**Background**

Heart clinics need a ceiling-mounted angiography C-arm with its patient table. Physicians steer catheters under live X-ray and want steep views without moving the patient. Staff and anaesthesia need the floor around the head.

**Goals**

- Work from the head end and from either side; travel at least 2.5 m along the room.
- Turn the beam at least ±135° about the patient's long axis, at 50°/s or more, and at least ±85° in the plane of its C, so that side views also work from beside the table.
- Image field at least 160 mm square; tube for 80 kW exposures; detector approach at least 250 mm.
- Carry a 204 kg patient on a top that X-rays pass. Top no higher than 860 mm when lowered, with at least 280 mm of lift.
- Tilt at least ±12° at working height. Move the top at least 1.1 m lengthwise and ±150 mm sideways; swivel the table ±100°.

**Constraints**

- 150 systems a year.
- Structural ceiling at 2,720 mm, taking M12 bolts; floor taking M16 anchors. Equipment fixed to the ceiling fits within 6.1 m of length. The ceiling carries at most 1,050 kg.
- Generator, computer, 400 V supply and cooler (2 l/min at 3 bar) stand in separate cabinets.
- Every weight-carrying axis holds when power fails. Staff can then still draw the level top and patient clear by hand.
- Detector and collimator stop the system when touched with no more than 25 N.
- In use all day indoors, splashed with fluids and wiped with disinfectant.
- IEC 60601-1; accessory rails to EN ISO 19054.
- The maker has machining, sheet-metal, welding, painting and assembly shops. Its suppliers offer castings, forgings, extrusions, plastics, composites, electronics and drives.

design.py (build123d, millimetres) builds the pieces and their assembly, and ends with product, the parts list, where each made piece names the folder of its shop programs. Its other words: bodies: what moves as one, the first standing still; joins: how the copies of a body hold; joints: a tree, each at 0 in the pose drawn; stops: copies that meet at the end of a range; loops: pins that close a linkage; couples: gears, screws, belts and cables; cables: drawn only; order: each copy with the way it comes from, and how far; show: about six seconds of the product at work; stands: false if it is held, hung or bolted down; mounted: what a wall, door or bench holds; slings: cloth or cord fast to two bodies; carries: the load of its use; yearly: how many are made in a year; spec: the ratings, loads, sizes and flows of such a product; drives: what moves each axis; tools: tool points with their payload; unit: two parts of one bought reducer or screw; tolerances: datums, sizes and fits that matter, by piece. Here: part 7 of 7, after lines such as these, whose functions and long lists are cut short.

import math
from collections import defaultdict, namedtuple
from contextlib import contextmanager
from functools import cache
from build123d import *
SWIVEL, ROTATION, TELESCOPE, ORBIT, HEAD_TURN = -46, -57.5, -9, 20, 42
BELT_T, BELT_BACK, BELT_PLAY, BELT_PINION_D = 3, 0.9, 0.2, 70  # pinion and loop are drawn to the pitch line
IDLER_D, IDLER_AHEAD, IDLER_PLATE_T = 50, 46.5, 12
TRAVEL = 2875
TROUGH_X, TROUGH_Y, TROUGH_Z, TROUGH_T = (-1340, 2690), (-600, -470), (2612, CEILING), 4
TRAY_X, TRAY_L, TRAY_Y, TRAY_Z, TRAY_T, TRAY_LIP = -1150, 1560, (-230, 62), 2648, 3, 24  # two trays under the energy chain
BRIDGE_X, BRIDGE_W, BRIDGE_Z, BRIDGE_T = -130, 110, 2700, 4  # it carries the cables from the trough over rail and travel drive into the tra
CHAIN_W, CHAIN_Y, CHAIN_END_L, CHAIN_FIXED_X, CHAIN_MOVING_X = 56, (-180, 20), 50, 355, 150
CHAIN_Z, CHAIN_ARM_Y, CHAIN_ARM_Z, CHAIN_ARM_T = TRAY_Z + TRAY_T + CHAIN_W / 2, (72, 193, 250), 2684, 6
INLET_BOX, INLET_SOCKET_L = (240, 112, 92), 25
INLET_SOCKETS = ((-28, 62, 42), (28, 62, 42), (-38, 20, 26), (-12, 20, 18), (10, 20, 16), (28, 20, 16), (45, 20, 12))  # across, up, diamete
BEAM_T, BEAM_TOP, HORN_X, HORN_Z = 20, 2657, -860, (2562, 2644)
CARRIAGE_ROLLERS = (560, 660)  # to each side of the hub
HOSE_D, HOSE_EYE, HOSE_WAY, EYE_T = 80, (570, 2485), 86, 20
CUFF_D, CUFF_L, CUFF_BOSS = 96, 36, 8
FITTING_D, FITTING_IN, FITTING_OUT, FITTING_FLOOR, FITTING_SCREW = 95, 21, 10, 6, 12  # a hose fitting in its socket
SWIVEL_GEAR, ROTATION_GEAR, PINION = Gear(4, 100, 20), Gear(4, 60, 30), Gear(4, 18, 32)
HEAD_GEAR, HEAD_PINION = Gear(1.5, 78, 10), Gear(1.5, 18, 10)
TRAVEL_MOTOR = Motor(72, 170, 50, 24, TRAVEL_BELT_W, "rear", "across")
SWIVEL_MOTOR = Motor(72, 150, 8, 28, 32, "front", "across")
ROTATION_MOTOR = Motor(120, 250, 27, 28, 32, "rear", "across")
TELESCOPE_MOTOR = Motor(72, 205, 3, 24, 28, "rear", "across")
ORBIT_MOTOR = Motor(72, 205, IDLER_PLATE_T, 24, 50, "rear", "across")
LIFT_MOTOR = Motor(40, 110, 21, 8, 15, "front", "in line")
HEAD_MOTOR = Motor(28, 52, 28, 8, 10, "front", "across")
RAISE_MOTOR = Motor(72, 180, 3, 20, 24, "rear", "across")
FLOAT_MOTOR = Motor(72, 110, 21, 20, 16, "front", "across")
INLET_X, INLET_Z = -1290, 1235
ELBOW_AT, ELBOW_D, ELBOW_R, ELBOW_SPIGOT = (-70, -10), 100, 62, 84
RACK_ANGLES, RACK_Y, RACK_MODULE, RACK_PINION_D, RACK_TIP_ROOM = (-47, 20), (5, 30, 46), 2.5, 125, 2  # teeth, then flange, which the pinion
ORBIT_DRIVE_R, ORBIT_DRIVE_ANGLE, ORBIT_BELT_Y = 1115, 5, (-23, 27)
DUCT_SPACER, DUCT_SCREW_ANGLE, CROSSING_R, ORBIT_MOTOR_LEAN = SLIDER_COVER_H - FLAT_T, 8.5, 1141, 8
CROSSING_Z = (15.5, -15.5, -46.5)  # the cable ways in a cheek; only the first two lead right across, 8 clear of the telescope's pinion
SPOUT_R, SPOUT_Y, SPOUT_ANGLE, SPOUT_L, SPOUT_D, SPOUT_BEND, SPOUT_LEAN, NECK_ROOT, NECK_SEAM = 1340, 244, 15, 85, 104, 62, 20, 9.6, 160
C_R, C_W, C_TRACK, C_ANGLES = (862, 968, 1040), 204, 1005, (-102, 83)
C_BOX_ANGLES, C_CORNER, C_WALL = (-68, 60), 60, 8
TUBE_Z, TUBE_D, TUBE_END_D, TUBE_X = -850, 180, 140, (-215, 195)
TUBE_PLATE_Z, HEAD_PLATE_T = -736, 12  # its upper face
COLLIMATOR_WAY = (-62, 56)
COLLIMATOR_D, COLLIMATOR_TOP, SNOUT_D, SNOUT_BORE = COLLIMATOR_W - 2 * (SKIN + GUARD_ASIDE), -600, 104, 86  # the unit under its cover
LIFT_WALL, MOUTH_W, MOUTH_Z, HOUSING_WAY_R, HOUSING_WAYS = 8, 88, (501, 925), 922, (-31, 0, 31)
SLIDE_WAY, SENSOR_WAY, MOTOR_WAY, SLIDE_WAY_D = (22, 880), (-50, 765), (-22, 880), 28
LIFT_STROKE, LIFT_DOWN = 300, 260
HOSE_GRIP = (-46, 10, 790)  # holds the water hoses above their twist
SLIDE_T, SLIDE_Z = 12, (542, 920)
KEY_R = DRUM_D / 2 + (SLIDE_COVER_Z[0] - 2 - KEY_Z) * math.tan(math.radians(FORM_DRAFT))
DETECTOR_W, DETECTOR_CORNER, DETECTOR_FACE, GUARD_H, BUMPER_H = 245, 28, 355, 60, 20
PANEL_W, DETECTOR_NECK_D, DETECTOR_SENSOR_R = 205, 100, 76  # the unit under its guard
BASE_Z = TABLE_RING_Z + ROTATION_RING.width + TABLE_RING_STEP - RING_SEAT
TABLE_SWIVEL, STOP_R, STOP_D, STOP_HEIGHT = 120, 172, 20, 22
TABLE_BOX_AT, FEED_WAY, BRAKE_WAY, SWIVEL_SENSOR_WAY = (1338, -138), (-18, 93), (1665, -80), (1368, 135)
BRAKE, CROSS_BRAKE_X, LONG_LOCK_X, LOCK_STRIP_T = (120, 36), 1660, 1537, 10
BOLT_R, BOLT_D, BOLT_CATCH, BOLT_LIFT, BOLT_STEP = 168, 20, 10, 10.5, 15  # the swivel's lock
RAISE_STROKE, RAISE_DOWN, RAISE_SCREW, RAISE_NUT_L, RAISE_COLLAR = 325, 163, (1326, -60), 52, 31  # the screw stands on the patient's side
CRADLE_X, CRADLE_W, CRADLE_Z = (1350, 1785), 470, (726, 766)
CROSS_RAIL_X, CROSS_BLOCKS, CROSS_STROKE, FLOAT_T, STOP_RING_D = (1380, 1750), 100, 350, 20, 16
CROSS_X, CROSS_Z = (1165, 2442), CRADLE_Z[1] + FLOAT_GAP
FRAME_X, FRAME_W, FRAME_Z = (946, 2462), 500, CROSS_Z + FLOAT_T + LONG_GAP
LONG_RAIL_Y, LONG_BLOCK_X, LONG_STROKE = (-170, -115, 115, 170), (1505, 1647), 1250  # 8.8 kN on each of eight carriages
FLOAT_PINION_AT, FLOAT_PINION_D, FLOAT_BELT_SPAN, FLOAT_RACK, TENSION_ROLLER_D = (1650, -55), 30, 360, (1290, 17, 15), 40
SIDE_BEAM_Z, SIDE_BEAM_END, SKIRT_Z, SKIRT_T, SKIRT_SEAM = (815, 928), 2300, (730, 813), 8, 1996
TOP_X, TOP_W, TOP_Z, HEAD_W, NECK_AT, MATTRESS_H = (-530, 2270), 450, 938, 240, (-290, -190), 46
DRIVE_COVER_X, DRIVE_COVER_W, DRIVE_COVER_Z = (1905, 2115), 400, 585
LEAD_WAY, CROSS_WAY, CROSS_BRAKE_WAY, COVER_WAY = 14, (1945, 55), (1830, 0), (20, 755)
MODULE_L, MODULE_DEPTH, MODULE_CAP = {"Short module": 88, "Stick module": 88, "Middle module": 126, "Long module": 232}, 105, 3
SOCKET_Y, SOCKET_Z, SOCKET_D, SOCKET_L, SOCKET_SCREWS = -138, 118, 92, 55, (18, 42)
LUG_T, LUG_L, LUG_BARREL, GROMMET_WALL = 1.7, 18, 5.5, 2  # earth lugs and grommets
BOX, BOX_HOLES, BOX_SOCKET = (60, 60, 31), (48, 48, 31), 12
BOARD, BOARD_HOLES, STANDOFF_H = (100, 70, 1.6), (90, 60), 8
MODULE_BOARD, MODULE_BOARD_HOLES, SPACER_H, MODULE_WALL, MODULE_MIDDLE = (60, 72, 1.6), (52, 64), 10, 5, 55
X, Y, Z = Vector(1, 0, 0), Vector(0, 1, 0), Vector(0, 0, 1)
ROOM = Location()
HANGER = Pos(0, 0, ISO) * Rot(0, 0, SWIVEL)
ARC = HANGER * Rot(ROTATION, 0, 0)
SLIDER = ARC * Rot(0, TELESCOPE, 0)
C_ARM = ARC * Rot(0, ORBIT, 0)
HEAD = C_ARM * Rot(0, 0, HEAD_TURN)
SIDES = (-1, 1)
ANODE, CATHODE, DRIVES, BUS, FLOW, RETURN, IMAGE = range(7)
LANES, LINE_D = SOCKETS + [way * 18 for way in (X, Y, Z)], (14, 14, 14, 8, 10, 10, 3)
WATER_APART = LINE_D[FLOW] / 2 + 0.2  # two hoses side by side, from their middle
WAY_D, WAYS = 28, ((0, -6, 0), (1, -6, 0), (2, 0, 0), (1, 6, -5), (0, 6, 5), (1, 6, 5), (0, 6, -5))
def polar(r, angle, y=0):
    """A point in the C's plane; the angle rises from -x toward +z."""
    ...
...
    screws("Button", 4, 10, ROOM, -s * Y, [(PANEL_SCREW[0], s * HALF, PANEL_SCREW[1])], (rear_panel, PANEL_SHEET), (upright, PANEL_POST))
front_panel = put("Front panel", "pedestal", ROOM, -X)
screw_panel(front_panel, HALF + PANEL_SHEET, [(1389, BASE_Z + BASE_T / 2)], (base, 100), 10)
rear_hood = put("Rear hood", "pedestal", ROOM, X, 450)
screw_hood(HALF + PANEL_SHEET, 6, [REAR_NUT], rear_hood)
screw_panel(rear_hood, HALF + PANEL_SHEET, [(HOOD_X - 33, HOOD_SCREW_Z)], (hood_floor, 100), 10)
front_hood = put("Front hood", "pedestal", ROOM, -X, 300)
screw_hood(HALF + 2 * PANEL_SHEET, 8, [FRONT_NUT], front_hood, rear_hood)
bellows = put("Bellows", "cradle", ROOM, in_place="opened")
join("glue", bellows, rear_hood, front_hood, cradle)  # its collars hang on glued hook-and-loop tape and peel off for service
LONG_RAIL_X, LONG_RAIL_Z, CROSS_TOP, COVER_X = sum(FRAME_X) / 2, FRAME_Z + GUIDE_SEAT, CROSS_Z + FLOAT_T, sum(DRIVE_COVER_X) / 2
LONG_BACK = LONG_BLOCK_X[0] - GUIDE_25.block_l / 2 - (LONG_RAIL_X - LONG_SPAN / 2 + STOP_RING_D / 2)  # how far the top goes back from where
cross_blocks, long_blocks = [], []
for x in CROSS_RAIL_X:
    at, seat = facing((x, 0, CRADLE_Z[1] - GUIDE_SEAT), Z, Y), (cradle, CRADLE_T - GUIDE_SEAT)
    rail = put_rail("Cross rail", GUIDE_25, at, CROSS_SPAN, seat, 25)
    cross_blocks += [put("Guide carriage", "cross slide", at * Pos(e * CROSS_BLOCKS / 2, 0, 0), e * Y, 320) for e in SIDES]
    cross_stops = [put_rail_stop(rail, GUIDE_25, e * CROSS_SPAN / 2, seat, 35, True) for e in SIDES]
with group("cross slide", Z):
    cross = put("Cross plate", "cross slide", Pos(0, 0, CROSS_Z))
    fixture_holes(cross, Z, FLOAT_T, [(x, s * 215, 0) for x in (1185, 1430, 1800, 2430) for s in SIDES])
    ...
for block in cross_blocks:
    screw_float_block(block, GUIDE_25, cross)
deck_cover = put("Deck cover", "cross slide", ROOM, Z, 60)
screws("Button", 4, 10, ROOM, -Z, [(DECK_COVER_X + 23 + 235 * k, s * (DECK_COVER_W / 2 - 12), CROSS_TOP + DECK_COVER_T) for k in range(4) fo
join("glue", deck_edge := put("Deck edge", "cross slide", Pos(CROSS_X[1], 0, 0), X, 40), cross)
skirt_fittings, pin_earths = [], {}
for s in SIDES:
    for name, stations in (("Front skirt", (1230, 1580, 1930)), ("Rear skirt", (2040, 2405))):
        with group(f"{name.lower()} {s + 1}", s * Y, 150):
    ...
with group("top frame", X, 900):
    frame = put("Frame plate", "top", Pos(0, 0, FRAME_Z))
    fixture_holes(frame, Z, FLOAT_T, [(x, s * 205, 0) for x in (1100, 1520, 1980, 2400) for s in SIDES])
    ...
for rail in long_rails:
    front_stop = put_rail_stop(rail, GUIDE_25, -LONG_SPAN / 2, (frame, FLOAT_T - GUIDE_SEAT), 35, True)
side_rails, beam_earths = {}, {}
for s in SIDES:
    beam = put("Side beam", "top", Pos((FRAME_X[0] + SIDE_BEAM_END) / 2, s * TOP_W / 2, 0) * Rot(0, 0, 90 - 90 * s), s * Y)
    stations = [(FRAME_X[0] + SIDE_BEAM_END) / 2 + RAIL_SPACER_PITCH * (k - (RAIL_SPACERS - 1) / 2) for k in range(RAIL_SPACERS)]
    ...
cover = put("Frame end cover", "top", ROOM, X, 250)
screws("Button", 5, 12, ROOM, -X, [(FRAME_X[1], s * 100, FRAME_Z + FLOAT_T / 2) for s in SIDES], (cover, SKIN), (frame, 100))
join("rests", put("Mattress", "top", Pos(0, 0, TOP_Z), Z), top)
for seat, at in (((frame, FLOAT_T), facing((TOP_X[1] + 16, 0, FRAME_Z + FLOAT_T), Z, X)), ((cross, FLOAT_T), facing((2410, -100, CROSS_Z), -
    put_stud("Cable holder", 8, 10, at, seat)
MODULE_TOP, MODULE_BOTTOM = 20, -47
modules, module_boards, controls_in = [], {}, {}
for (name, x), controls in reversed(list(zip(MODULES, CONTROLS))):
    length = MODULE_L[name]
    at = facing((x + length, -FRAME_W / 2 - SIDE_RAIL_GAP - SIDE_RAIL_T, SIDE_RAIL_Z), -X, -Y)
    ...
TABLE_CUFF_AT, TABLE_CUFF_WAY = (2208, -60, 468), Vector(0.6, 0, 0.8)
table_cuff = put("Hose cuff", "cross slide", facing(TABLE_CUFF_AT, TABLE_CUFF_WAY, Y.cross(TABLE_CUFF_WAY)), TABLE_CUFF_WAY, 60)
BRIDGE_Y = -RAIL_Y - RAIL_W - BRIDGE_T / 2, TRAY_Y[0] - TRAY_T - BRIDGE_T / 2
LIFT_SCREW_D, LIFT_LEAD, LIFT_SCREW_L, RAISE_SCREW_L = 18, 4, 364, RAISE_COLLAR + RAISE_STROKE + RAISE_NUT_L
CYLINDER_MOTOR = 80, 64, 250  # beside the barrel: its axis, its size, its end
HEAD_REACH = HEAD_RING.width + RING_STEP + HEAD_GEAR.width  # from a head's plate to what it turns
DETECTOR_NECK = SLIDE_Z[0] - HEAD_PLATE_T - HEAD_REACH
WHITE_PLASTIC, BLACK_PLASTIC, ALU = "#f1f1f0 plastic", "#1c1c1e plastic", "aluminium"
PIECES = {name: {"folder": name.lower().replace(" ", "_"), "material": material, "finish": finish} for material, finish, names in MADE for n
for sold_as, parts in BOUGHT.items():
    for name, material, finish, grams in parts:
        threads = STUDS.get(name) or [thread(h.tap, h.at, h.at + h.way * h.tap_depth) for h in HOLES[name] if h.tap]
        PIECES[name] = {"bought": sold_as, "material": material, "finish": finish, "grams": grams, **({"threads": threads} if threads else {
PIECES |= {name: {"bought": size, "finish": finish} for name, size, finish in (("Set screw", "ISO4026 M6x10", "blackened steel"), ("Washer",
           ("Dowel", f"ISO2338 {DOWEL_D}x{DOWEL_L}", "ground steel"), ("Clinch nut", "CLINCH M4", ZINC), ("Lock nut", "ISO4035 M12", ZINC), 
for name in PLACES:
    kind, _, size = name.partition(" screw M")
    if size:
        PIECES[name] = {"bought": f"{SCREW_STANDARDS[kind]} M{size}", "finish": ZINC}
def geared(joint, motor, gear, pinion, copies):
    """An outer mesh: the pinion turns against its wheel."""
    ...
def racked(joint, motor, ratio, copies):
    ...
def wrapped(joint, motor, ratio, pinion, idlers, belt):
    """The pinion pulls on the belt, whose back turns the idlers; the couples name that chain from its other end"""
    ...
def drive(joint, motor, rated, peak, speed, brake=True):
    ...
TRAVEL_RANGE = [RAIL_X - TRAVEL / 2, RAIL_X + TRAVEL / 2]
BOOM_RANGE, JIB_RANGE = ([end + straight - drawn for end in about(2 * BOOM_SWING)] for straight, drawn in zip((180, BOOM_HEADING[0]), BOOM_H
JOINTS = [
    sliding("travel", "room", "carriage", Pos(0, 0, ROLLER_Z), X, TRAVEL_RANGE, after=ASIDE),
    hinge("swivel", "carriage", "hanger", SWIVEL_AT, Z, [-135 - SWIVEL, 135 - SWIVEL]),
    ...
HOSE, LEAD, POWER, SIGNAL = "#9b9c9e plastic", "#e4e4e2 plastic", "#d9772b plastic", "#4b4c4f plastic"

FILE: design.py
WATER, EARTH, FIBRE = "#3b78b5 plastic", "#8db83a plastic", "#3fb8b0 plastic"


def via(body, frame, at, way=None):
    return [body, point(frame, at), *([heading(frame, Vector(way).normalized())] if way else [])]


def run(body, frame, *points):
    return [via(body, frame, at) for at in points]


def on(copy, *at):
    return via(BODY_OF[copy], PLACE_OF[copy], at)


def plug(pair, motor):
    """The socket at the end of a gearmotor."""
    if motor.lie == "in line":
        return on(pair[0], 0, 0, -motor.box - motor.length)
    return on(pair[0], motor.box / 2 + motor.length, 0, motor.box / 2 * (1 if motor.face == "rear" else -1))


def terminal(board, x, y=0):
    return on(board, x, y, BOARD[2] + 10)


def into_lug(lug):
    return via(BODY_OF[lug], PLACE_OF[lug], (LUG_L - 2, 0, LUG_BARREL / 2), -X)


def lane(k, *stations):
    """One cable of the bundle along stations (body, frame, point[, way])."""
    return [via(body, frame, Vector(at) + LANES[k], *way) for body, frame, at, *way in stations]


def back(through):
    return [[body, at, *(-way for way in ways)] for body, at, *ways in through[::-1]]


def cable(d, finish, *through):
    return {"d": d, "finish": finish, "through": list(through)}


HOSE_IN = FITTING_IN - FITTING_FLOOR - 2  # how far a hose goes into its socket
ELBOW_ENDS, SPOUT_ENDS = [(ELBOW_R + FITTING_IN + x, 0, ELBOW_R) for x in (-HOSE_IN, FITTING_OUT)], [(0, 0, z - SPOUT_L) for z in (HOSE_IN, -FITTING_OUT)]
FAR_CUFFS = [(body, ROOM, at.position, heading(at, X)) for body, at in zip(("boom", "jib"), HUNG_CUFFS)]
# The ceiling's hose is long enough to pass round the hub at full swivel, and the C's to turn twice at the orbit's end
CEILING_HOSE = [("carriage", ROOM, (-520, *HOSE_EYE), -X), ("carriage", ROOM, (HORN_X - 20, *HOSE_EYE), -X), ("boom", ROOM, (-1270, 590, 2415)), ("boom", ROOM, (-1560, 930, 2410)), FAR_CUFFS[0],
                ("jib", ROOM, (-1835, 1830, 2476)), FAR_CUFFS[1], ("jib", ROOM, (-1550, 2220, 2460)), ("hanger", ROOM, (-1330, 1780, 2400)), ("hanger", HANGER, (INLET_X - 130, 0, INLET_Z), X), ("hanger", HANGER, (INLET_X + 20, 0, INLET_Z), X)]
ARC_HOSE = [*[("hanger", FOOT_ELBOW, at, X) for at in ELBOW_ENDS], ("hanger", HANGER, (-1650, -420, -400)), ("arc", ARC, polar(1400, -43, -215)), ("slider", ARC, polar(1345, -32, -250)), ("slider", ARC, polar(1375, -14, -250)),
            *[("slider", HALF_AT[-1] * SPOUT, at, Z) for at in SPOUT_ENDS[::-1]]]
C_LOOP = ((-1450, 340, -120), (-1380, 510, -10), (-1190, 550, 60), (-1020, 440, 150), (-1010, 370, 340), (-1150, 350, 500), (-1360, 370, 460), (-1430, 410, 270), (-1350, 440, 70), (-1170, 380, -30), (-990, 290, 20))
C_HOSE = [*[("slider", HALF_AT[1] * SPOUT, at, -Z) for at in SPOUT_ENDS], *[("slider", SLIDER, at) for at in C_LOOP], *[("C", C_ELBOW, at, -X) for at in ELBOW_ENDS[::-1]]]
TABLE_HOSE = [*[("pedestal", SOCKET, (0, 0, z), Z) for z in (12, SOCKET_L)], ("pedestal", ROOM, (1880, -135, 90)), ("pedestal", ROOM, (2060, -80, 45), (3, 2, 0)), ("pedestal", ROOM, (2210, 50, 160)), ("cross slide", ROOM, (2180, -30, 360)),
              ("cross slide", ROOM, TABLE_CUFF_AT, TABLE_CUFF_WAY), ("cross slide", ROOM, (2305, -60, 590)), ("cross slide", ROOM, (2335, -60, CROSS_Z - 50), Z)]
CHAIN_BEND = (CHAIN_FIXED_X + CHAIN_MOVING_X + TRAVEL / 2 + 60) / 2  # where its two runs end and its half turn begins
CHAIN_R = (CHAIN_Y[1] - CHAIN_Y[0]) / 2
CHAIN = [("room", PLACE_OF[chain_fixed], (CHAIN_END_L / 2, 0, 0), X), ("room", ROOM, (CHAIN_BEND, CHAIN_Y[0], CHAIN_Z), X), ("carriage", ROOM, (CHAIN_BEND + CHAIN_R, sum(CHAIN_Y) / 2, CHAIN_Z), Y),
         ("carriage", ROOM, (CHAIN_BEND, CHAIN_Y[1], CHAIN_Z), -X), ("carriage", PLACE_OF[chain_moving], (CHAIN_END_L / 2, 0, 0), -X)]


def elbow(body, frame):
    return [(body, frame, (0, 0, -12), Z), (body, frame, (0.3 * ELBOW_R, 0, 0.7 * ELBOW_R))]

def to_carriage(k):
    """Along the trough, over the bridge into the tray, through the energy chain and over the tray's lip."""
    (across, up, _), y, fan = INLET_SOCKETS[k], sum(TROUGH_Y) / 2, (-36, -20, 20, 34, -6, 6, 41)[k]
    x, z = BRIDGE_X + fan, BRIDGE_Z + LINE_D[k] / 2 + 0.1
    return [via("room", CEILING_BOX, (-INLET_BOX[0] / 2 - INLET_SOCKET_L, across, up), -X), *[via("room", ROOM, (along, y + fan, TROUGH_Z[0] + high), -X) for along, high in ((2100, 30), (1200, 14), (x + 260, 14))],
            via("room", ROOM, (x + 100, y + fan, TROUGH_Z[0] + 70), (-2, 0, 1)), *[via("room", ROOM, (x, end, z), Y) for end in (BRIDGE_Y[0] - 14, TRAY_Y[0])], via("room", ROOM, (x + 70, CHAIN_Y[0] + 15 - fan, TRAY_Z + 42)),
            *lane(k, ("room", ROOM, (190, CHAIN_Y[0] + 20, CHAIN_Z)), ("room", PLACE_OF[chain_fixed], (-CHAIN_END_L / 2, 0, 0), X), *CHAIN, ("carriage", PLACE_OF[chain_moving], (-CHAIN_END_L / 2, 0, 0), -X),
                  ("carriage", ROOM, (0, 70, CHAIN_Z + 16)), ("carriage", ROOM, (-130, 140, CHAIN_Z - 10)))]


def to_foot(k, side=-1):
    """Over the carriage's beam, through the hose and down the column."""
    return lane(k, ("carriage", ROOM, (-300, 300, 2580), Y), ("carriage", ROOM, (-300, 450, 2580), Y), ("carriage", ROOM, (-390, 550, 2520)), *CEILING_HOSE, ("hanger", HANGER, (-1140, 0, INLET_Z), X), ("hanger", HANGER, (-1075, 0, 1180)),
                *[("hanger", BOW, polar(1615, angle, side * y)) for angle, y in ((47, 10), (38, 40), (28, 70), (18, 88))], ("hanger", HANGER, (-1690, side * 88, 220)), ("hanger", HANGER, (-1705, side * 88, 90)))


def in_duct(k, s):
    """From a duct's spout to the slider's inside; the drive cable has the third way in either half."""
    at, (way, x, z) = HALF_AT[s], WAYS[k]
    x, z = x - CROSSING_R, (CROSSING_Z[way] + z) * (1 if k == DRIVES else -s)
    return [*lane(k, ("slider", at * SPOUT, (0, 0, FITTING_IN + 11 - SPOUT_L), Z), ("slider", at * SPOUT, (31, 0, -14)), ("slider", at, polar(1230, 12.2, -SPOUT_Y)), ("slider", at, polar(1135, 8, -SPOUT_Y))),
            via("slider", at, (x + 8, -225, z + 15)), via("slider", at, (x, -DUCT_FLAT - 15, z), Y), via("slider", at, (x, -CHEEK_Y + 10, z), Y)]


def to_slider(k):
    return [*lane(k, ("hanger", HANGER, (-1735, -80, 10)), *elbow("hanger", FOOT_ELBOW), *ARC_HOSE), *in_duct(k, -1)]


def to_c(k):
    return [*back(in_duct(k, 1)), *lane(k, *C_HOSE), *back(lane(k, *elbow("C", C_ELBOW))), *lane(k, ("C", OUTLET, (0, 55, 0)), *[("C", OUTLET_ENTRY, (0, 0, z), -Z) for z in (12, -25)])]


def along_c(r, y, *angles):
    return run("C", C_ARM, *[polar(r, angle, y) for angle in angles])


def into_housing(y):
    at = C_ARM * Rot(0, C_BOX_ANGLES[1], 0)
    return [via("C", at, (-HOUSING_WAY_R, y, z), Z) for z in (-20, 35)]


def through_slide(y, z, way=SLIDE_WAY):
    return [via("slide", C_ARM, (x, way[0] + y, way[1] + z), X) for x in (SLIDE_X - 30, SLIDE_X + SLIDE_T)]


def to_detector(s):
    """One of two water hoses, from the C round a slack loop in the lift housing, and down the slide."""
    y = s * WATER_APART
    return [*into_housing(HOUSING_WAYS[1] + y), *run("C", C_ARM, (-335, 16 + y, 780), (-275, 38 + y, 650), (-205, 36 + y, 750), (-172, 30 + y, 875)), *through_slide(-4, y),
            via("slide", C_ARM, (-48, 10 + y, 850)), *[via("slide", C_ARM, Vector(HOSE_GRIP) + Vector(0, y, z), -Z) for z in (8, -8)],
            *run("slide", C_ARM, (-38, 10 + y, 720), (-15, 10 + y, 620), (12, y, 565)), on(detector, 12, y, DETECTOR_NECK)]


def into_cover(y, z):
    return [via("cross slide", COVER_ENTRY, (z, -y, x), -Z) for x in (15, -20)]


def to_table_board(y, z):
    """From the pedestal's socket through the hose, and in a loop from its end into the cover."""
    shift = Vector(z, y, z)
    return [*[via(body, frame, Vector(at) + shift, *way) for body, frame, at, *way in TABLE_HOSE], *run("cross slide", ROOM, *[Vector(at) + shift for at in ((2305, -25, CROSS_Z - 10), (2270, 15, 745), (2215, 20, 700))]), *into_cover(y, z)]


FROM_BOARD = run("cross slide", ROOM, (1975, 95, CROSS_Z - 45), (CROSS_WAY[0], CROSS_WAY[1] + 5, CROSS_Z - 25)) + [via("cross slide", ROOM, (*CROSS_WAY, z), Z) for z in (CROSS_Z, CROSS_TOP - 2)]
UNDER_CROSS_PLATE = run("cross slide", ROOM, (1910, 40, CROSS_TOP + 14), (1860, 8, CROSS_TOP + 14)) + [via("cross slide", ROOM, (*CROSS_BRAKE_WAY, z), -Z) for z in (CROSS_TOP - 2, CROSS_Z + 2)]
# The modules' leads pass freely round the hose, and hang behind the pedestal in a bight that the lengthwise float draws on
LEAD_BIGHT = ((1840, -290, 500), (2060, -200, 405), (2200, -105, 375), (2245, -10, 372), (2190, 120, 378), (2040, 255, 400), (1860, 300, 470), (1680, 310, 430), (1560, 305, 520), (1680, 290, 640), (1930, 262, 690), (2130, 215, 715), (2190, 90, 745))
# The collimator's lead lies in loose waves round its bearing, and winds onto it at the end of the turn
COLLIMATOR_LOOP = [via("C" if k < 3 else "collimator", C_ARM * Rot(0, 0, 146 + 32 * k), (92, 0, TUBE_PLATE_Z + (27, 7)[k % 2])) for k in range(6)]


def module_lead(module, inside=0):
    return on(module, MODULE_MIDDLE, MODULE_BOTTOM + inside, MODULE_L[module.rpartition("-")[0]] / 2)


def module_plug(module, x, y):
    return on(module_boards[module], x, y, MODULE_BOARD[2] + 7)


def from_module(module, side):
    """From one of its board's bus plugs, round the board's end and out through the floor."""
    under = [on(module_boards[module], 0, side * y, z) for y, z in ((MODULE_BOARD[1] / 2 - 1, 14), (MODULE_BOARD[1] / 2 + 4, 2), (MODULE_BOARD[1] / 2 - 6, -5), (10, -5))]
    return [module_plug(module, 0, side * 29), *under, module_lead(module, 2), module_lead(module, -16)]


def linked(a, b):
    ends = from_module(a, -1), from_module(b, 1)
    return cable(6, LEAD, *ends[0], ["top", (ends[0][-1][1] + ends[1][-1][1]) / 2 - Z * 18], *back(ends[1]))


def control_plug(control, side):
    """One side of a stick's or knob's plug on its module's board, or of that of the stop button or the screen."""
    module = controls_in[control][0]
    if control.startswith(("Stop button", "Touch screen")):
        return module_plug(module, 24, (12 if control.startswith("Stop") else -12) + 3.75 * side)
    return module_plug(module, -24, 17 * ([c for c, (m, _) in controls_in.items() if m == module].index(control) - 1) + 5 * side)


def skirt_lead(fitting, side):
    """One of a fitting's two wires, from its stud to the table's board."""
    (x, y, _), apart = PLACE_OF[fitting].position, 1.5 * side
    return [*[via("cross slide", ROOM, point(PLACE_OF[fitting], 0, 0, -SKIRT_T - out) + Z * apart) for out in (0, 10)], *run("cross slide", ROOM, (x + 25, 0.92 * y, 775 + apart), (2150, 0.85 * y, 765 + apart)),
            *into_cover(2 + apart, 14), via("cross slide", ROOM, (2068, 112, 762 + apart)), terminal(table_board, (0 if "lamp" in fitting else -15) + 2.5 * side, 25)]


TILT_PLUG = on(tilt_cylinder[0], CYLINDER_MOTOR[0], 0, CYLINDER_MOTOR[2])
CABLES = [
    *[cable(HOSE_D, HOSE, *[via(*station) for station in hose]) for hose in (CEILING_HOSE, ARC_HOSE, C_HOSE, TABLE_HOSE)],
    cable(CHAIN_W, BLACK_PLASTIC, *[via(*station) for station in CHAIN]),

    # Two cords carry the table's hose by its cuff
    *[cable(d, LEAD, *run("cross slide", ROOM, point(PLACE_OF[table_cuff], -CUFF_D / 2 - CUFF_BOSS, 0, 0), end)) for d, end in ((5, (2130, -60, CROSS_Z)), (8, (2080, -60, DRIVE_COVER_Z + 27)))],
    # High voltage
    *[cable(14, LEAD, *to_carriage(k), *to_foot(k), *to_slider(k), *to_c(k), *along_c(920, s * 30, -21, -35, -50, -64), via("C", C_ARM, (TUBE_X[0] - 25, s * 30, TUBE_Z + 10), X))
      for k, s in zip((ANODE, CATHODE), SIDES)],
    # Water
    cable(LINE_D[FLOW], WATER, *to_carriage(FLOW), *to_foot(FLOW), *to_slider(FLOW), *to_c(FLOW), *along_c(922, -WATER_APART, -9, 8, 25, 42, 54), *to_detector(-1)),
    cable(LINE_D[FLOW], WATER, *back(to_detector(1)), *along_c(948, WATER_APART, 50, 35, 20, 5, -10, -25, -40, -55, -68), via("C", C_ARM, (TUBE_X[0], 8, TUBE_Z - 35), X)),
    cable(LINE_D[FLOW], WATER, *to_carriage(RETURN), *to_foot(RETURN), *to_slider(RETURN), *to_c(RETURN), *along_c(920, -8, -21, -35, -50, -66), via("C", C_ARM, (TUBE_X[0], -8, TUBE_Z - 35), X)),
    # Image
    cable(3, FIBRE, *to_carriage(IMAGE), *to_foot(IMAGE), *to_slider(IMAGE), *to_c(IMAGE), *along_c(915, HOUSING_WAYS[2] + 8, -9, 8, 25, 42, 54), *into_housing(HOUSING_WAYS[2] + 8),
          *run("C", C_ARM, (-330, 44, 780), (-270, 62, 660), (-200, 58, 760), (-170, 48, 866)), *through_slide(5.5, 8.5), *run("slide", C_ARM, (-44, 28, 845), (-36, 24, 720), (-14, 20, 620), (-12, 10, 565)), on(detector, -12, -10, DETECTOR_NECK)),
    # Earth
    cable(3.6, EARTH, on(ceiling_box, INLET_BOX[0] / 2, 40, 60), *run("room", ROOM, (2700, -490, 2684), (2720, -462, 2690)), into_lug(ceiling_earth)),
    cable(3.6, EARTH, plug(rotation_motor, ROTATION_MOTOR), *run("hanger", HANGER, (-1700, 0, -168), (-1658, 0, -140), (-1652, 0, -40), (-1610, 0, -10)), via("arc", ARC, (-1545, 0, 10)), into_lug(arc_earth)),
    cable(3.6, EARTH, plug(lift_motor, LIFT_MOTOR), *run("C", C_ARM, (-225, 10, 712), (-245, 25, 660), (-243, 30, 560), (-228, 30, 526)), into_lug(c_earth)),
    cable(3.6, EARTH, on(table_box, BOX[0] / 2, -12, 12), via("pedestal", TABLE_BOX, (50, -16, 6)), into_lug(table_earth)),
    cable(3.6, EARTH, TILT_PLUG, *run("ram", ROOM, (1650, 112, 572), (1615, 133, 540)), into_lug(ram_earths[0])),
    cable(3.6, EARTH, *back([into_lug(ram_earths[1])]), *run("ram", ROOM, (1610, 134, 575), (1660, 130, 610), (1605, 122, 670)), via("cradle", ROOM, (1640, 120, CRADLE_Z[0] - 8)), into_lug(cradle_earth)),
    cable(3.6, EARTH, plug(float_motor, FLOAT_MOTOR), *run("cross slide", ROOM, (2040, 100, 765), (2075, 55, 780)), into_lug(cross_earths[0])),
    cable(3.6, EARTH, *back([into_lug(cross_earths[1])]), via("cross slide", ROOM, (1355, 75, CROSS_TOP + 14), -X), via("cross slide", ROOM, (1333, 54, CROSS_TOP + 16)), via("top", ROOM, (1355, 32, CROSS_TOP + 20), X), via("top", ROOM, (1700, 32, FRAME_Z - 8), X), into_lug(frame_earth)),
    *[cable(3.6, EARTH, *back([into_lug(pin_earths[s])]), via("cross slide", ROOM, (2140, s * 228, 785)), into_lug(skirt_earths[s])) for s in SIDES],
    *[cable(3.6, EARTH, *back([into_lug(on_beam)]), *run("top", ROOM, (SIDE_BEAM_END + 12, s * 230, 906), (SIDE_BEAM_END + 34, s * 205, 896)), into_lug(on_frame)) for s, (on_beam, on_frame) in beam_earths.items()],
    # Drive power
    cable(14, POWER, *to_carriage(DRIVES), *run("carriage", ROOM, (-190, 110, 2600), (-120, -20, 2580), (300, -70, 2580)), plug(travel_motor, TRAVEL_MOTOR)),
    cable(14, POWER, plug(travel_motor, TRAVEL_MOTOR), *run("carriage", ROOM, (450, -85, 2572), (475, -30, 2572)), plug(swivel_motor, SWIVEL_MOTOR)),
    cable(14, POWER, plug(swivel_motor, SWIVEL_MOTOR), *run("carriage", ROOM, (480, 70, 2572), (330, 230, 2560), (150, 280, 2560), (-200, 230, 2570)), *to_foot(DRIVES), *run("hanger", HANGER, (-1700, -85, -70), (-1715, -55, -140)), plug(rotation_motor, ROTATION_MOTOR)),
    cable(14, POWER, plug(rotation_motor, ROTATION_MOTOR), *run("hanger", HANGER, (-1745, -60, -135), (-1725, -100, -70)), *to_slider(DRIVES)[1:], via("slider", SLIDER, (-1150, -62, -70)), via("slider", SLIDER, (-1125, -65, -140)), plug(orbit_motors["orbit"], ORBIT_MOTOR)),
    cable(14, POWER, plug(orbit_motors["orbit"], ORBIT_MOTOR), *run("slider", SLIDER, (-1095, -24, -148), (-1150, -14, -100), (-1168, -12, 0), (-1163, -8, 100), (-1130, 15, 154)), plug(orbit_motors["telescope"], TELESCOPE_MOTOR)),
    cable(14, POWER, plug(orbit_motors["telescope"], TELESCOPE_MOTOR), *run("slider", SLIDER, (-1125, 65, 140), (-1150, 62, 70)), *to_c(DRIVES), *along_c(922, -20, -9, 8, 25, 42, 54), *into_housing(HOUSING_WAYS[0]), *run("C", C_ARM, (-300, -10, 815), (-215, 0, 770)), plug(lift_motor, LIFT_MOTOR)),
    cable(14, POWER, on(table_box, -10.5, 10.5, BOX[2] + BOX_SOCKET), *run("pedestal", ROOM, (1335, -120, 165), (1372, -112, 100), (1385, -160, 100), (1460, -150, 97), (1600, -150, 100), (1692, -110, 100), (1700, 0, 96), (1692, 120, 100), (1600, 152, 100),
          (1420, 152, 100), (1360, 176, 108)), plug(raise_motor, RAISE_MOTOR)),
    cable(14, POWER, plug(raise_motor, RAISE_MOTOR), *run("pedestal", ROOM, (1345, 172, 160), (1450, 155, 250), (1600, 160, 230), (1675, 160, 330)), *run("ram", ROOM, (1700, 150, 520), (1690, 110, 600)), TILT_PLUG),
    cable(14, POWER, on(table_box, 10.5, 10.5, BOX[2] + BOX_SOCKET), *run("pedestal", ROOM, (1375, -140, 160), (1460, -152, 135), (1665, -140, 128)), *to_table_board(-10, 10), via("cross slide", ROOM, (2065, 70, 755)), via("cross slide", ROOM, (2035, 108, 755)), plug(float_motor, FLOAT_MOTOR)),
    # Safe torque off for the two heads
    cable(6, POWER, plug(lift_motor, LIFT_MOTOR), *run("C", C_ARM, (-225, -8, 735), (-270, -30, 720), (-280, -48, 650), (-225, -46, 660), (-195, -42, 770), (-168, -30, 868)), *through_slide(0, 0, MOTOR_WAY),
          *run("slide", C_ARM, (-45, -24, 850), (-26, -20, 740), (-12, 32, 680), (-28, 52, 610), (-68, 56, 580)), plug(detector_motor, HEAD_MOTOR)),
    cable(6, POWER, plug(lift_motor, LIFT_MOTOR), *run("C", C_ARM, (-215, -12, 760), (-300, -24, 805)), *back(into_housing(HOUSING_WAYS[0] - 10.5)), *along_c(935, -52, 50, 34, 18, 2, -14, -30, -44), *along_c(900, 0, -55), *along_c(888, 44, -66),
          *run("C", C_ARM, (-230, 70, -792), (-130, 66, -780)), plug(collimator_motor, HEAD_MOTOR)),
    # 24 V and data
    cable(8, SIGNAL, *to_carriage(BUS), *run("carriage", ROOM, (-240, 100, 2600), (-400, -200, 2540)), terminal(carriage_board, 38)),
    cable(8, SIGNAL, terminal(carriage_board, -38), *run("carriage", ROOM, (-490, -240, 2530), (-330, 120, 2570)), *to_foot(BUS, 1), terminal(foot_board, 38)),
    cable(8, SIGNAL, terminal(foot_board, -38), *run("hanger", HANGER, (-1700, 80, -70), (-1660, 0, -70), (-1690, -75, -40)), *to_slider(BUS), *to_c(BUS), *along_c(900, 60, -23, -38, -52, -66), *run("C", C_ARM, (-230, 80, -800), (-130, 76, -768)), plug(collimator_motor, HEAD_MOTOR)),
    cable(8, SIGNAL, plug(collimator_motor, HEAD_MOTOR), *run("C", C_ARM, (-130, 88, -778), (-230, 88, -815)), *along_c(940, 60, -66, -48, -30, -12, 6, 24, 42), *into_housing(HOUSING_WAYS[2]), *run("C", C_ARM, (-330, 36, 780), (-270, 54, 660), (-200, 50, 760), (-170, 42, 860)),
          *through_slide(7, 0), *run("slide", C_ARM, (-48, 36, 840), (-45, 38, 720)), terminal(slide_board, 38)),
    cable(6, SIGNAL, plug(collimator_motor, HEAD_MOTOR), *[via("C", C_ARM, (*COLLIMATOR_WAY, TUBE_PLATE_Z - z), Z) for z in (HEAD_PLATE_T, 0)], *COLLIMATOR_LOOP, on(collimator, 0, -80, TUBE_PLATE_Z + HEAD_REACH + 6)),
    cable(8, SIGNAL, terminal(slide_board, -38), *run("slide", C_ARM, (-25, -30, 630), (0, 0, 570)), on(detector, 0, 0, DETECTOR_NECK)),
    cable(6, SIGNAL, terminal(slide_board, 0, 25), *run("slide", C_ARM, (-32, 52, 690), (-35, 60, 620), (-62, 55, 580)), plug(detector_motor, HEAD_MOTOR)),
    cable(8, SIGNAL, on(table_box, 10.5, -10.5, BOX[2] + BOX_SOCKET), *run("pedestal", ROOM, (1375, -155, 150), (1460, -155, 118), (1665, -130, 110)), *to_table_board(10, -10), via("cross slide", ROOM, (2075, 120, 750)), terminal(table_board, 38)),
    # Sensors and brakes
    cable(4, SIGNAL, on(swivel_sensor, 0, 7, 6), *run("carriage", ROOM, (-270, -30, 2468), (-300, -240, 2475)), terminal(carriage_board, 15, 25)),
    cable(4, SIGNAL, on(travel_sensor, 0, -7, 6), *run("carriage", ROOM, (600, 345, 2620), (560, 345, 2510), (460, 345, 2478), (150, 345, 2478), (-180, 345, 2478), (-280, 200, 2475), (-330, -220, 2480)), terminal(carriage_board, -15, 25)),
    cable(4, SIGNAL, on(rotation_sensor, 0, 0, 12), *run("hanger", HANGER, (-1648, -100, 95), (-1662, -65, 55), (-1665, 45, 40), (-1735, 75, 10), (-1780, 62, -3)), terminal(foot_board, 15, 25)),
    cable(4, SIGNAL, on(orbit_sensors["orbit"], -18, 0, 6), *run("slider", HALF_AT[-1], (-1054, -103, -60), (-1048, -100, -120)), plug(orbit_motors["orbit"], ORBIT_MOTOR)),
    cable(4, SIGNAL, on(orbit_sensors["telescope"], -18, 0, 6), *run("slider", HALF_AT[1], (-1155, -102, -135), (-1115, -95, -160)), plug(orbit_motors["telescope"], TELESCOPE_MOTOR)),
    cable(4, SIGNAL, on(lift_sensor, -18, 0, 6), *[via("slide", C_ARM, (SLIDE_X + x, *SENSOR_WAY), X) for x in (0, SLIDE_T)], via("slide", C_ARM, (-55, -25, 730)), terminal(slide_board, 15, 25)),
    *[cable(4, SIGNAL, on(tube_guards[s], -18, 0, 6), *run("C", C_ARM, (-40, s * 106, -895), (-85, s * 104, -830), *[(-125, -70, -762), (-150, 0, -762)] * (s < 0), (-118, 66, -772)), plug(collimator_motor, HEAD_MOTOR)) for s in SIDES],

    *[cable(4, SIGNAL, on(sensor, 0, -7, 6), on(sensor, 0, d / 2 - r, 6)) for sensor, r, d in zip(head_guards, ((COLLIMATOR_D + SNOUT_D) / 4, DETECTOR_SENSOR_R), (SNOUT_D, DETECTOR_NECK_D))],
    *[cable(2, SIGNAL, on(deck_edge, 0, 70 + 2 * s, CROSS_TOP + 8), *run("cross slide", ROOM, (2400, 70 + 2 * s, CROSS_TOP + 8), (2000, 62 + 2 * s, CROSS_TOP + 10), (CROSS_WAY[0] + 12, CROSS_WAY[1] + 2 * s, CROSS_TOP + 9)), *back(FROM_BOARD), plug(float_motor, FLOAT_MOTOR)) for s in SIDES],
    *[cable(2, SIGNAL, on(bumpers[0], DETECTOR_W / 2 - 6, 3 * s, 10), via("detector", HEAD, (PANEL_W / 2, 3 * s, BUMPER_Z + 10))) for s in SIDES],
    *[cable(2, SIGNAL, *[on(nose_bumper, SNOUT_BORE / 2 - r, 3 * s, z) for r, z in ((0, 8), (5, 6), (7, 0))]) for s in SIDES],
    cable(4, SIGNAL, on(table_sensor, 18, 0, 6), via("pedestal", ROOM, (1330, 115, BASE_Z - 14)), *[via("pedestal", ROOM, (*SWIVEL_SENSOR_WAY, z), Z) for z in (BASE_Z, BASE_TOP)], via("pedestal", ROOM, (1355, 168, 98)), plug(raise_motor, RAISE_MOTOR)),
    cable(4, SIGNAL, on(long_sensor, 18, 0, 6), *run("cross slide", ROOM, (1710, 48, CROSS_TOP + 12), (1900, 52, CROSS_TOP + 12)), *back(FROM_BOARD), plug(float_motor, FLOAT_MOTOR)),
    cable(4, SIGNAL, terminal(table_board, 15, 25), *FROM_BOARD, *UNDER_CROSS_PLATE, via("cross slide", ROOM, (1812, 6, CROSS_Z - 12)), on(cross_sensor, -18, 0, 6)),
    cable(5, SIGNAL, on(swivel_lock[0], -BRAKE[0] / 2, 0, 16), *[via("pedestal", ROOM, (*BRAKE_WAY, z), Z) for z in (BASE_Z, BASE_TOP)], via("pedestal", ROOM, (1675, -125, 95)), *to_table_board(-10, -10), via("cross slide", ROOM, (2060, 130, 745)), terminal(table_board, -9, -25)),
    cable(5, SIGNAL, terminal(table_board, 9, -25), *FROM_BOARD, *UNDER_CROSS_PLATE, *run("cross slide", ROOM, (1800, 0, CROSS_Z - 7), (1750, 0, CROSS_Z - 6)), on(cross_brake, BRAKE[0] / 2, 0, 8)),
    cable(5, SIGNAL, terminal(table_board, 27, -25), *FROM_BOARD, *run("cross slide", ROOM, (1880, 18, CROSS_TOP + 10), (1700, 14, CROSS_TOP + 10), (1620, 12, CROSS_TOP + 10)), on(long_lock, BRAKE[0] / 2, 10, 10)),
    cable(5, SIGNAL, terminal(table_board, -27, -25), *run("cross slide", ROOM, (1985, 165, 758), (2000, 125, 756)), plug(float_motor, FLOAT_MOTOR)),
    # Keys, sticks, stop buttons and the screen: two leads each, with the cores that they need
    *[cable(2, SIGNAL, on(rocker, 2 * s, 0, -11.5), on(rocker, 2 * s, 0, 50 - KEY_R)) for rocker in detector_keys for s in SIDES],
    *[cable(2.4, SIGNAL, *run("top", ROOM, *[point(PLACE_OF[control], 0, 0, -stem - out) + X * 3 * s for out in (0, 8)]), control_plug(control, s)) for control, (_, stem) in controls_in.items() for s in SIDES],
    # The skirts' lamps and pedal sockets
    *[cable(1.6, SIGNAL, *skirt_lead(fitting, s)) for fitting in skirt_fittings for s in SIDES],
    # From module to module, and from two of them to the table's board
    *[linked(a, b) for a, b in (modules[1::-1], modules[2:4], modules[3:])],
    *[cable(10, LEAD, module_lead(modules[k], -16), module_lead(modules[k], -26), *run("top", ROOM, *sag), *run("cross slide", ROOM, *[Vector(at) + Y * y for at in LEAD_BIGHT]), *into_cover(11, y), via("cross slide", ROOM, (2040, 110 + y, 740)), terminal(table_board, *socket))
      for k, sag, y, socket in ((1, ((1500, -325, 750), (1620, -310, 655)), 0, (0, 25)), (2, ((1340, -330, 780), (1530, -322, 730), (1650, -310, 650)), 10, (-38, 0)))],
    *[cable(6, LEAD, *from_module(module, 1)) for module in modules[1:3]],
]

product = {
    "name": "Ceiling-mounted angiography C-arm with patient table",
    "yearly": 150,
    "pieces": PIECES,
    "bodies": BODIES,
    "joins": JOINS,
    "joints": JOINTS,
    "stops": [
        {"joint": "travel", "at": TRAVEL_RANGE[0], "between": [rollers[1, -CARRIAGE_ROLLERS[1]], buffers[1, -1]]},
        {"joint": "travel", "at": TRAVEL_RANGE[1], "between": [rollers[1, CARRIAGE_ROLLERS[1]], buffers[1, 1]]},
        {"joint": "detector lift", "at": -LIFT_DOWN, "between": [lift_blocks[1], lift_stops[0]]},
        {"joint": "detector lift", "at": LIFT_STROKE - LIFT_DOWN, "between": [lift_blocks[1], lift_stops[1]]},
        {"joint": "table swivel", "at": -TABLE_SWIVEL, "between": [table_stops[1], floor_stop]},
        {"joint": "table swivel", "at": TABLE_SWIVEL, "between": [table_stops[0], floor_stop]},
        {"joint": "swivel lock", "at": 0, "between": [swivel_lock[1], index_bushes[0]]},
        {"joint": "swivel lock", "at": BOLT_LIFT, "between": swivel_lock[::-1]},
        *[{"joint": joint, "at": end, "between": pair[::-1]} for joint, ends, pair in (("boom", BOOM_RANGE, shoulder), ("jib", JIB_RANGE, knee)) for end in ends],
        {"joint": "table lift", "at": -RAISE_DOWN, "between": [ram_plate, raise_stops[0]]},
        {"joint": "table lift", "at": RAISE_STROKE - RAISE_DOWN, "between": [ram_plate, raise_stops[1]]},
        *[{"joint": "tilt stroke", "at": end, "between": tilt_cylinder[::-1]} for end in TILT_STROKE],
        {"joint": "lateral float", "at": -CROSS_STROKE / 2, "between": [cross_blocks[2], cross_stops[0]]},
        {"joint": "lateral float", "at": CROSS_STROKE / 2, "between": [cross_blocks[3], cross_stops[1]]},
        {"joint": "lengthwise float", "at": LONG_BACK - LONG_STROKE, "between": [rear_stop, long_blocks[-1]]},
        {"joint": "lengthwise float", "at": LONG_BACK, "between": [front_stop, long_blocks[-2]]},
    ],
    "loops": [{"between": ["tilt rod", "cradle"], "at": TILT_EYE, "axis": Y}],
    "couples": [
        *wrapped("travel", travel_motor, -360 / (math.pi * IDLER_D), travel_pinion, travel_idlers, travel_belt),
        geared("swivel", swivel_motor, SWIVEL_GEAR, PINION, [swivel_pinion, swivel_gear]),
        geared("rotation", rotation_motor, ROTATION_GEAR, PINION, [rotation_pinion, rotation_gear]),
        racked("telescope", orbit_motors["telescope"], 2 * ORBIT_DRIVE_R / RACK_PINION_D + 1, [telescope_pinion, rack]),
        *wrapped("orbit", orbit_motors["orbit"], -2 * (C_R[2] + BELT_T) / IDLER_D, orbit_pinion, orbit_idlers, c_belts[0]),
        {"follows": "lift screw", "drive": "detector lift", "ratio": -360 / LIFT_LEAD, "between": lift_screw, "unit": True},
        {"follows": "lift rotor", "drive": "lift screw", "between": pulleys[::-1], "belt": lift_belt},
        geared("detector turn", detector_motor, HEAD_GEAR, HEAD_PINION, [detector_pinion, detector_gear]),
        geared("collimator turn", collimator_motor, HEAD_GEAR, HEAD_PINION, [collimator_pinion, collimator_gear]),
        racked("table lift", raise_motor, -360 / 5, raise_screw),
        {"follows": "float pinion", "drive": "lengthwise float", "ratio": -360 / (math.pi * FLOAT_PINION_D), "between": [float_pinion, float_rack], "unit": True},
        {"follows": "float rotor", "drive": "float pinion", "between": float_pulleys[::-1], "belt": float_belt},
    ],
    "drives": [
        drive("travel", travel_motor, 600, 840, 150),  # the amplifier keeps it to 80 % of what the belt's teeth bear
        drive("swivel", swivel_motor, 800, 1200, 10),
        drive("rotation", rotation_motor, 1300, 2200, 60),
        drive("telescope", orbit_motors["telescope"], 2050, 3000, 19),
        drive("orbit", orbit_motors["orbit"], 1650, 1650, 24),  # likewise; the C's own weight asks 650
        drive("detector lift", lift_motor, 700, 700, 80),  # 2.4:1 on a screw of 41 % efficiency
        drive("detector turn", detector_motor, 15, 20, 15, False),  # the worms lock themselves
        drive("collimator turn", collimator_motor, 15, 20, 15, False),
        drive("table lift", raise_motor, 10000, 14000, 40),
        drive("table tilt", tilt_cylinder, 5600, 5600, 2.9),
        drive("lengthwise float", float_motor, 1800, 1800, 180),
    ],

    "tools": [{"on": detector, "at": point(C_ARM, 0, 0, DETECTOR_FACE), "payload_kg": 2}, {"on": top, "at": (400, 0, TOP_Z), "payload_kg": 204}],
    "slings": [[bellows, "cradle", "pedestal"], [way_cover, "slide", "C"]],  # they stretch with the lifts, and the first fans with the tilt
    "cables": CABLES,
    "order": ORDER,
    "tolerances": {"together": [["Motor bracket", "Carriage plate"], ["Foot plate", "Hanger"]]},
    "show": [
        {"move": {"swivel": -SWIVEL, "rotation": -ROTATION, "telescope": -TELESCOPE, "orbit": -ORBIT + TELESCOPE, "detector turn": -HEAD_TURN, "collimator turn": -HEAD_TURN, "boom": 62}, "seconds": 1.4},
        {"move": {"table lift": 60, "detector lift": -120, "travel": -500, "lengthwise float": -300, "lateral float": 80, "table tilt": 4}, "seconds": 1.2},
        {"move": {"detector lift": 0, "travel": 0, "lengthwise float": 0, "lateral float": 0, "table tilt": 0, "table lift": 0, "rotation": -90 - ROTATION}, "seconds": 1.2},
        {"move": {"rotation": 90 - ROTATION}, "seconds": 1.8, "steady": True},
        {"move": {"swivel": 0, "rotation": 0, "telescope": 0, "orbit": 0, "detector turn": 0, "collimator turn": 0, "boom": 0}, "seconds": 1.4},
    ],
    "carries": [{"on": [top], "newtons": 2000}],
    "stands": False,
    "mounted": [*shims.values(), *brackets, *ceiling_screws, *trays, floor_plate],
    "spec": {"grams": 1_400_000, "volts": 400},  # an estimate: stand about 900 kg, table about 500 kg
}
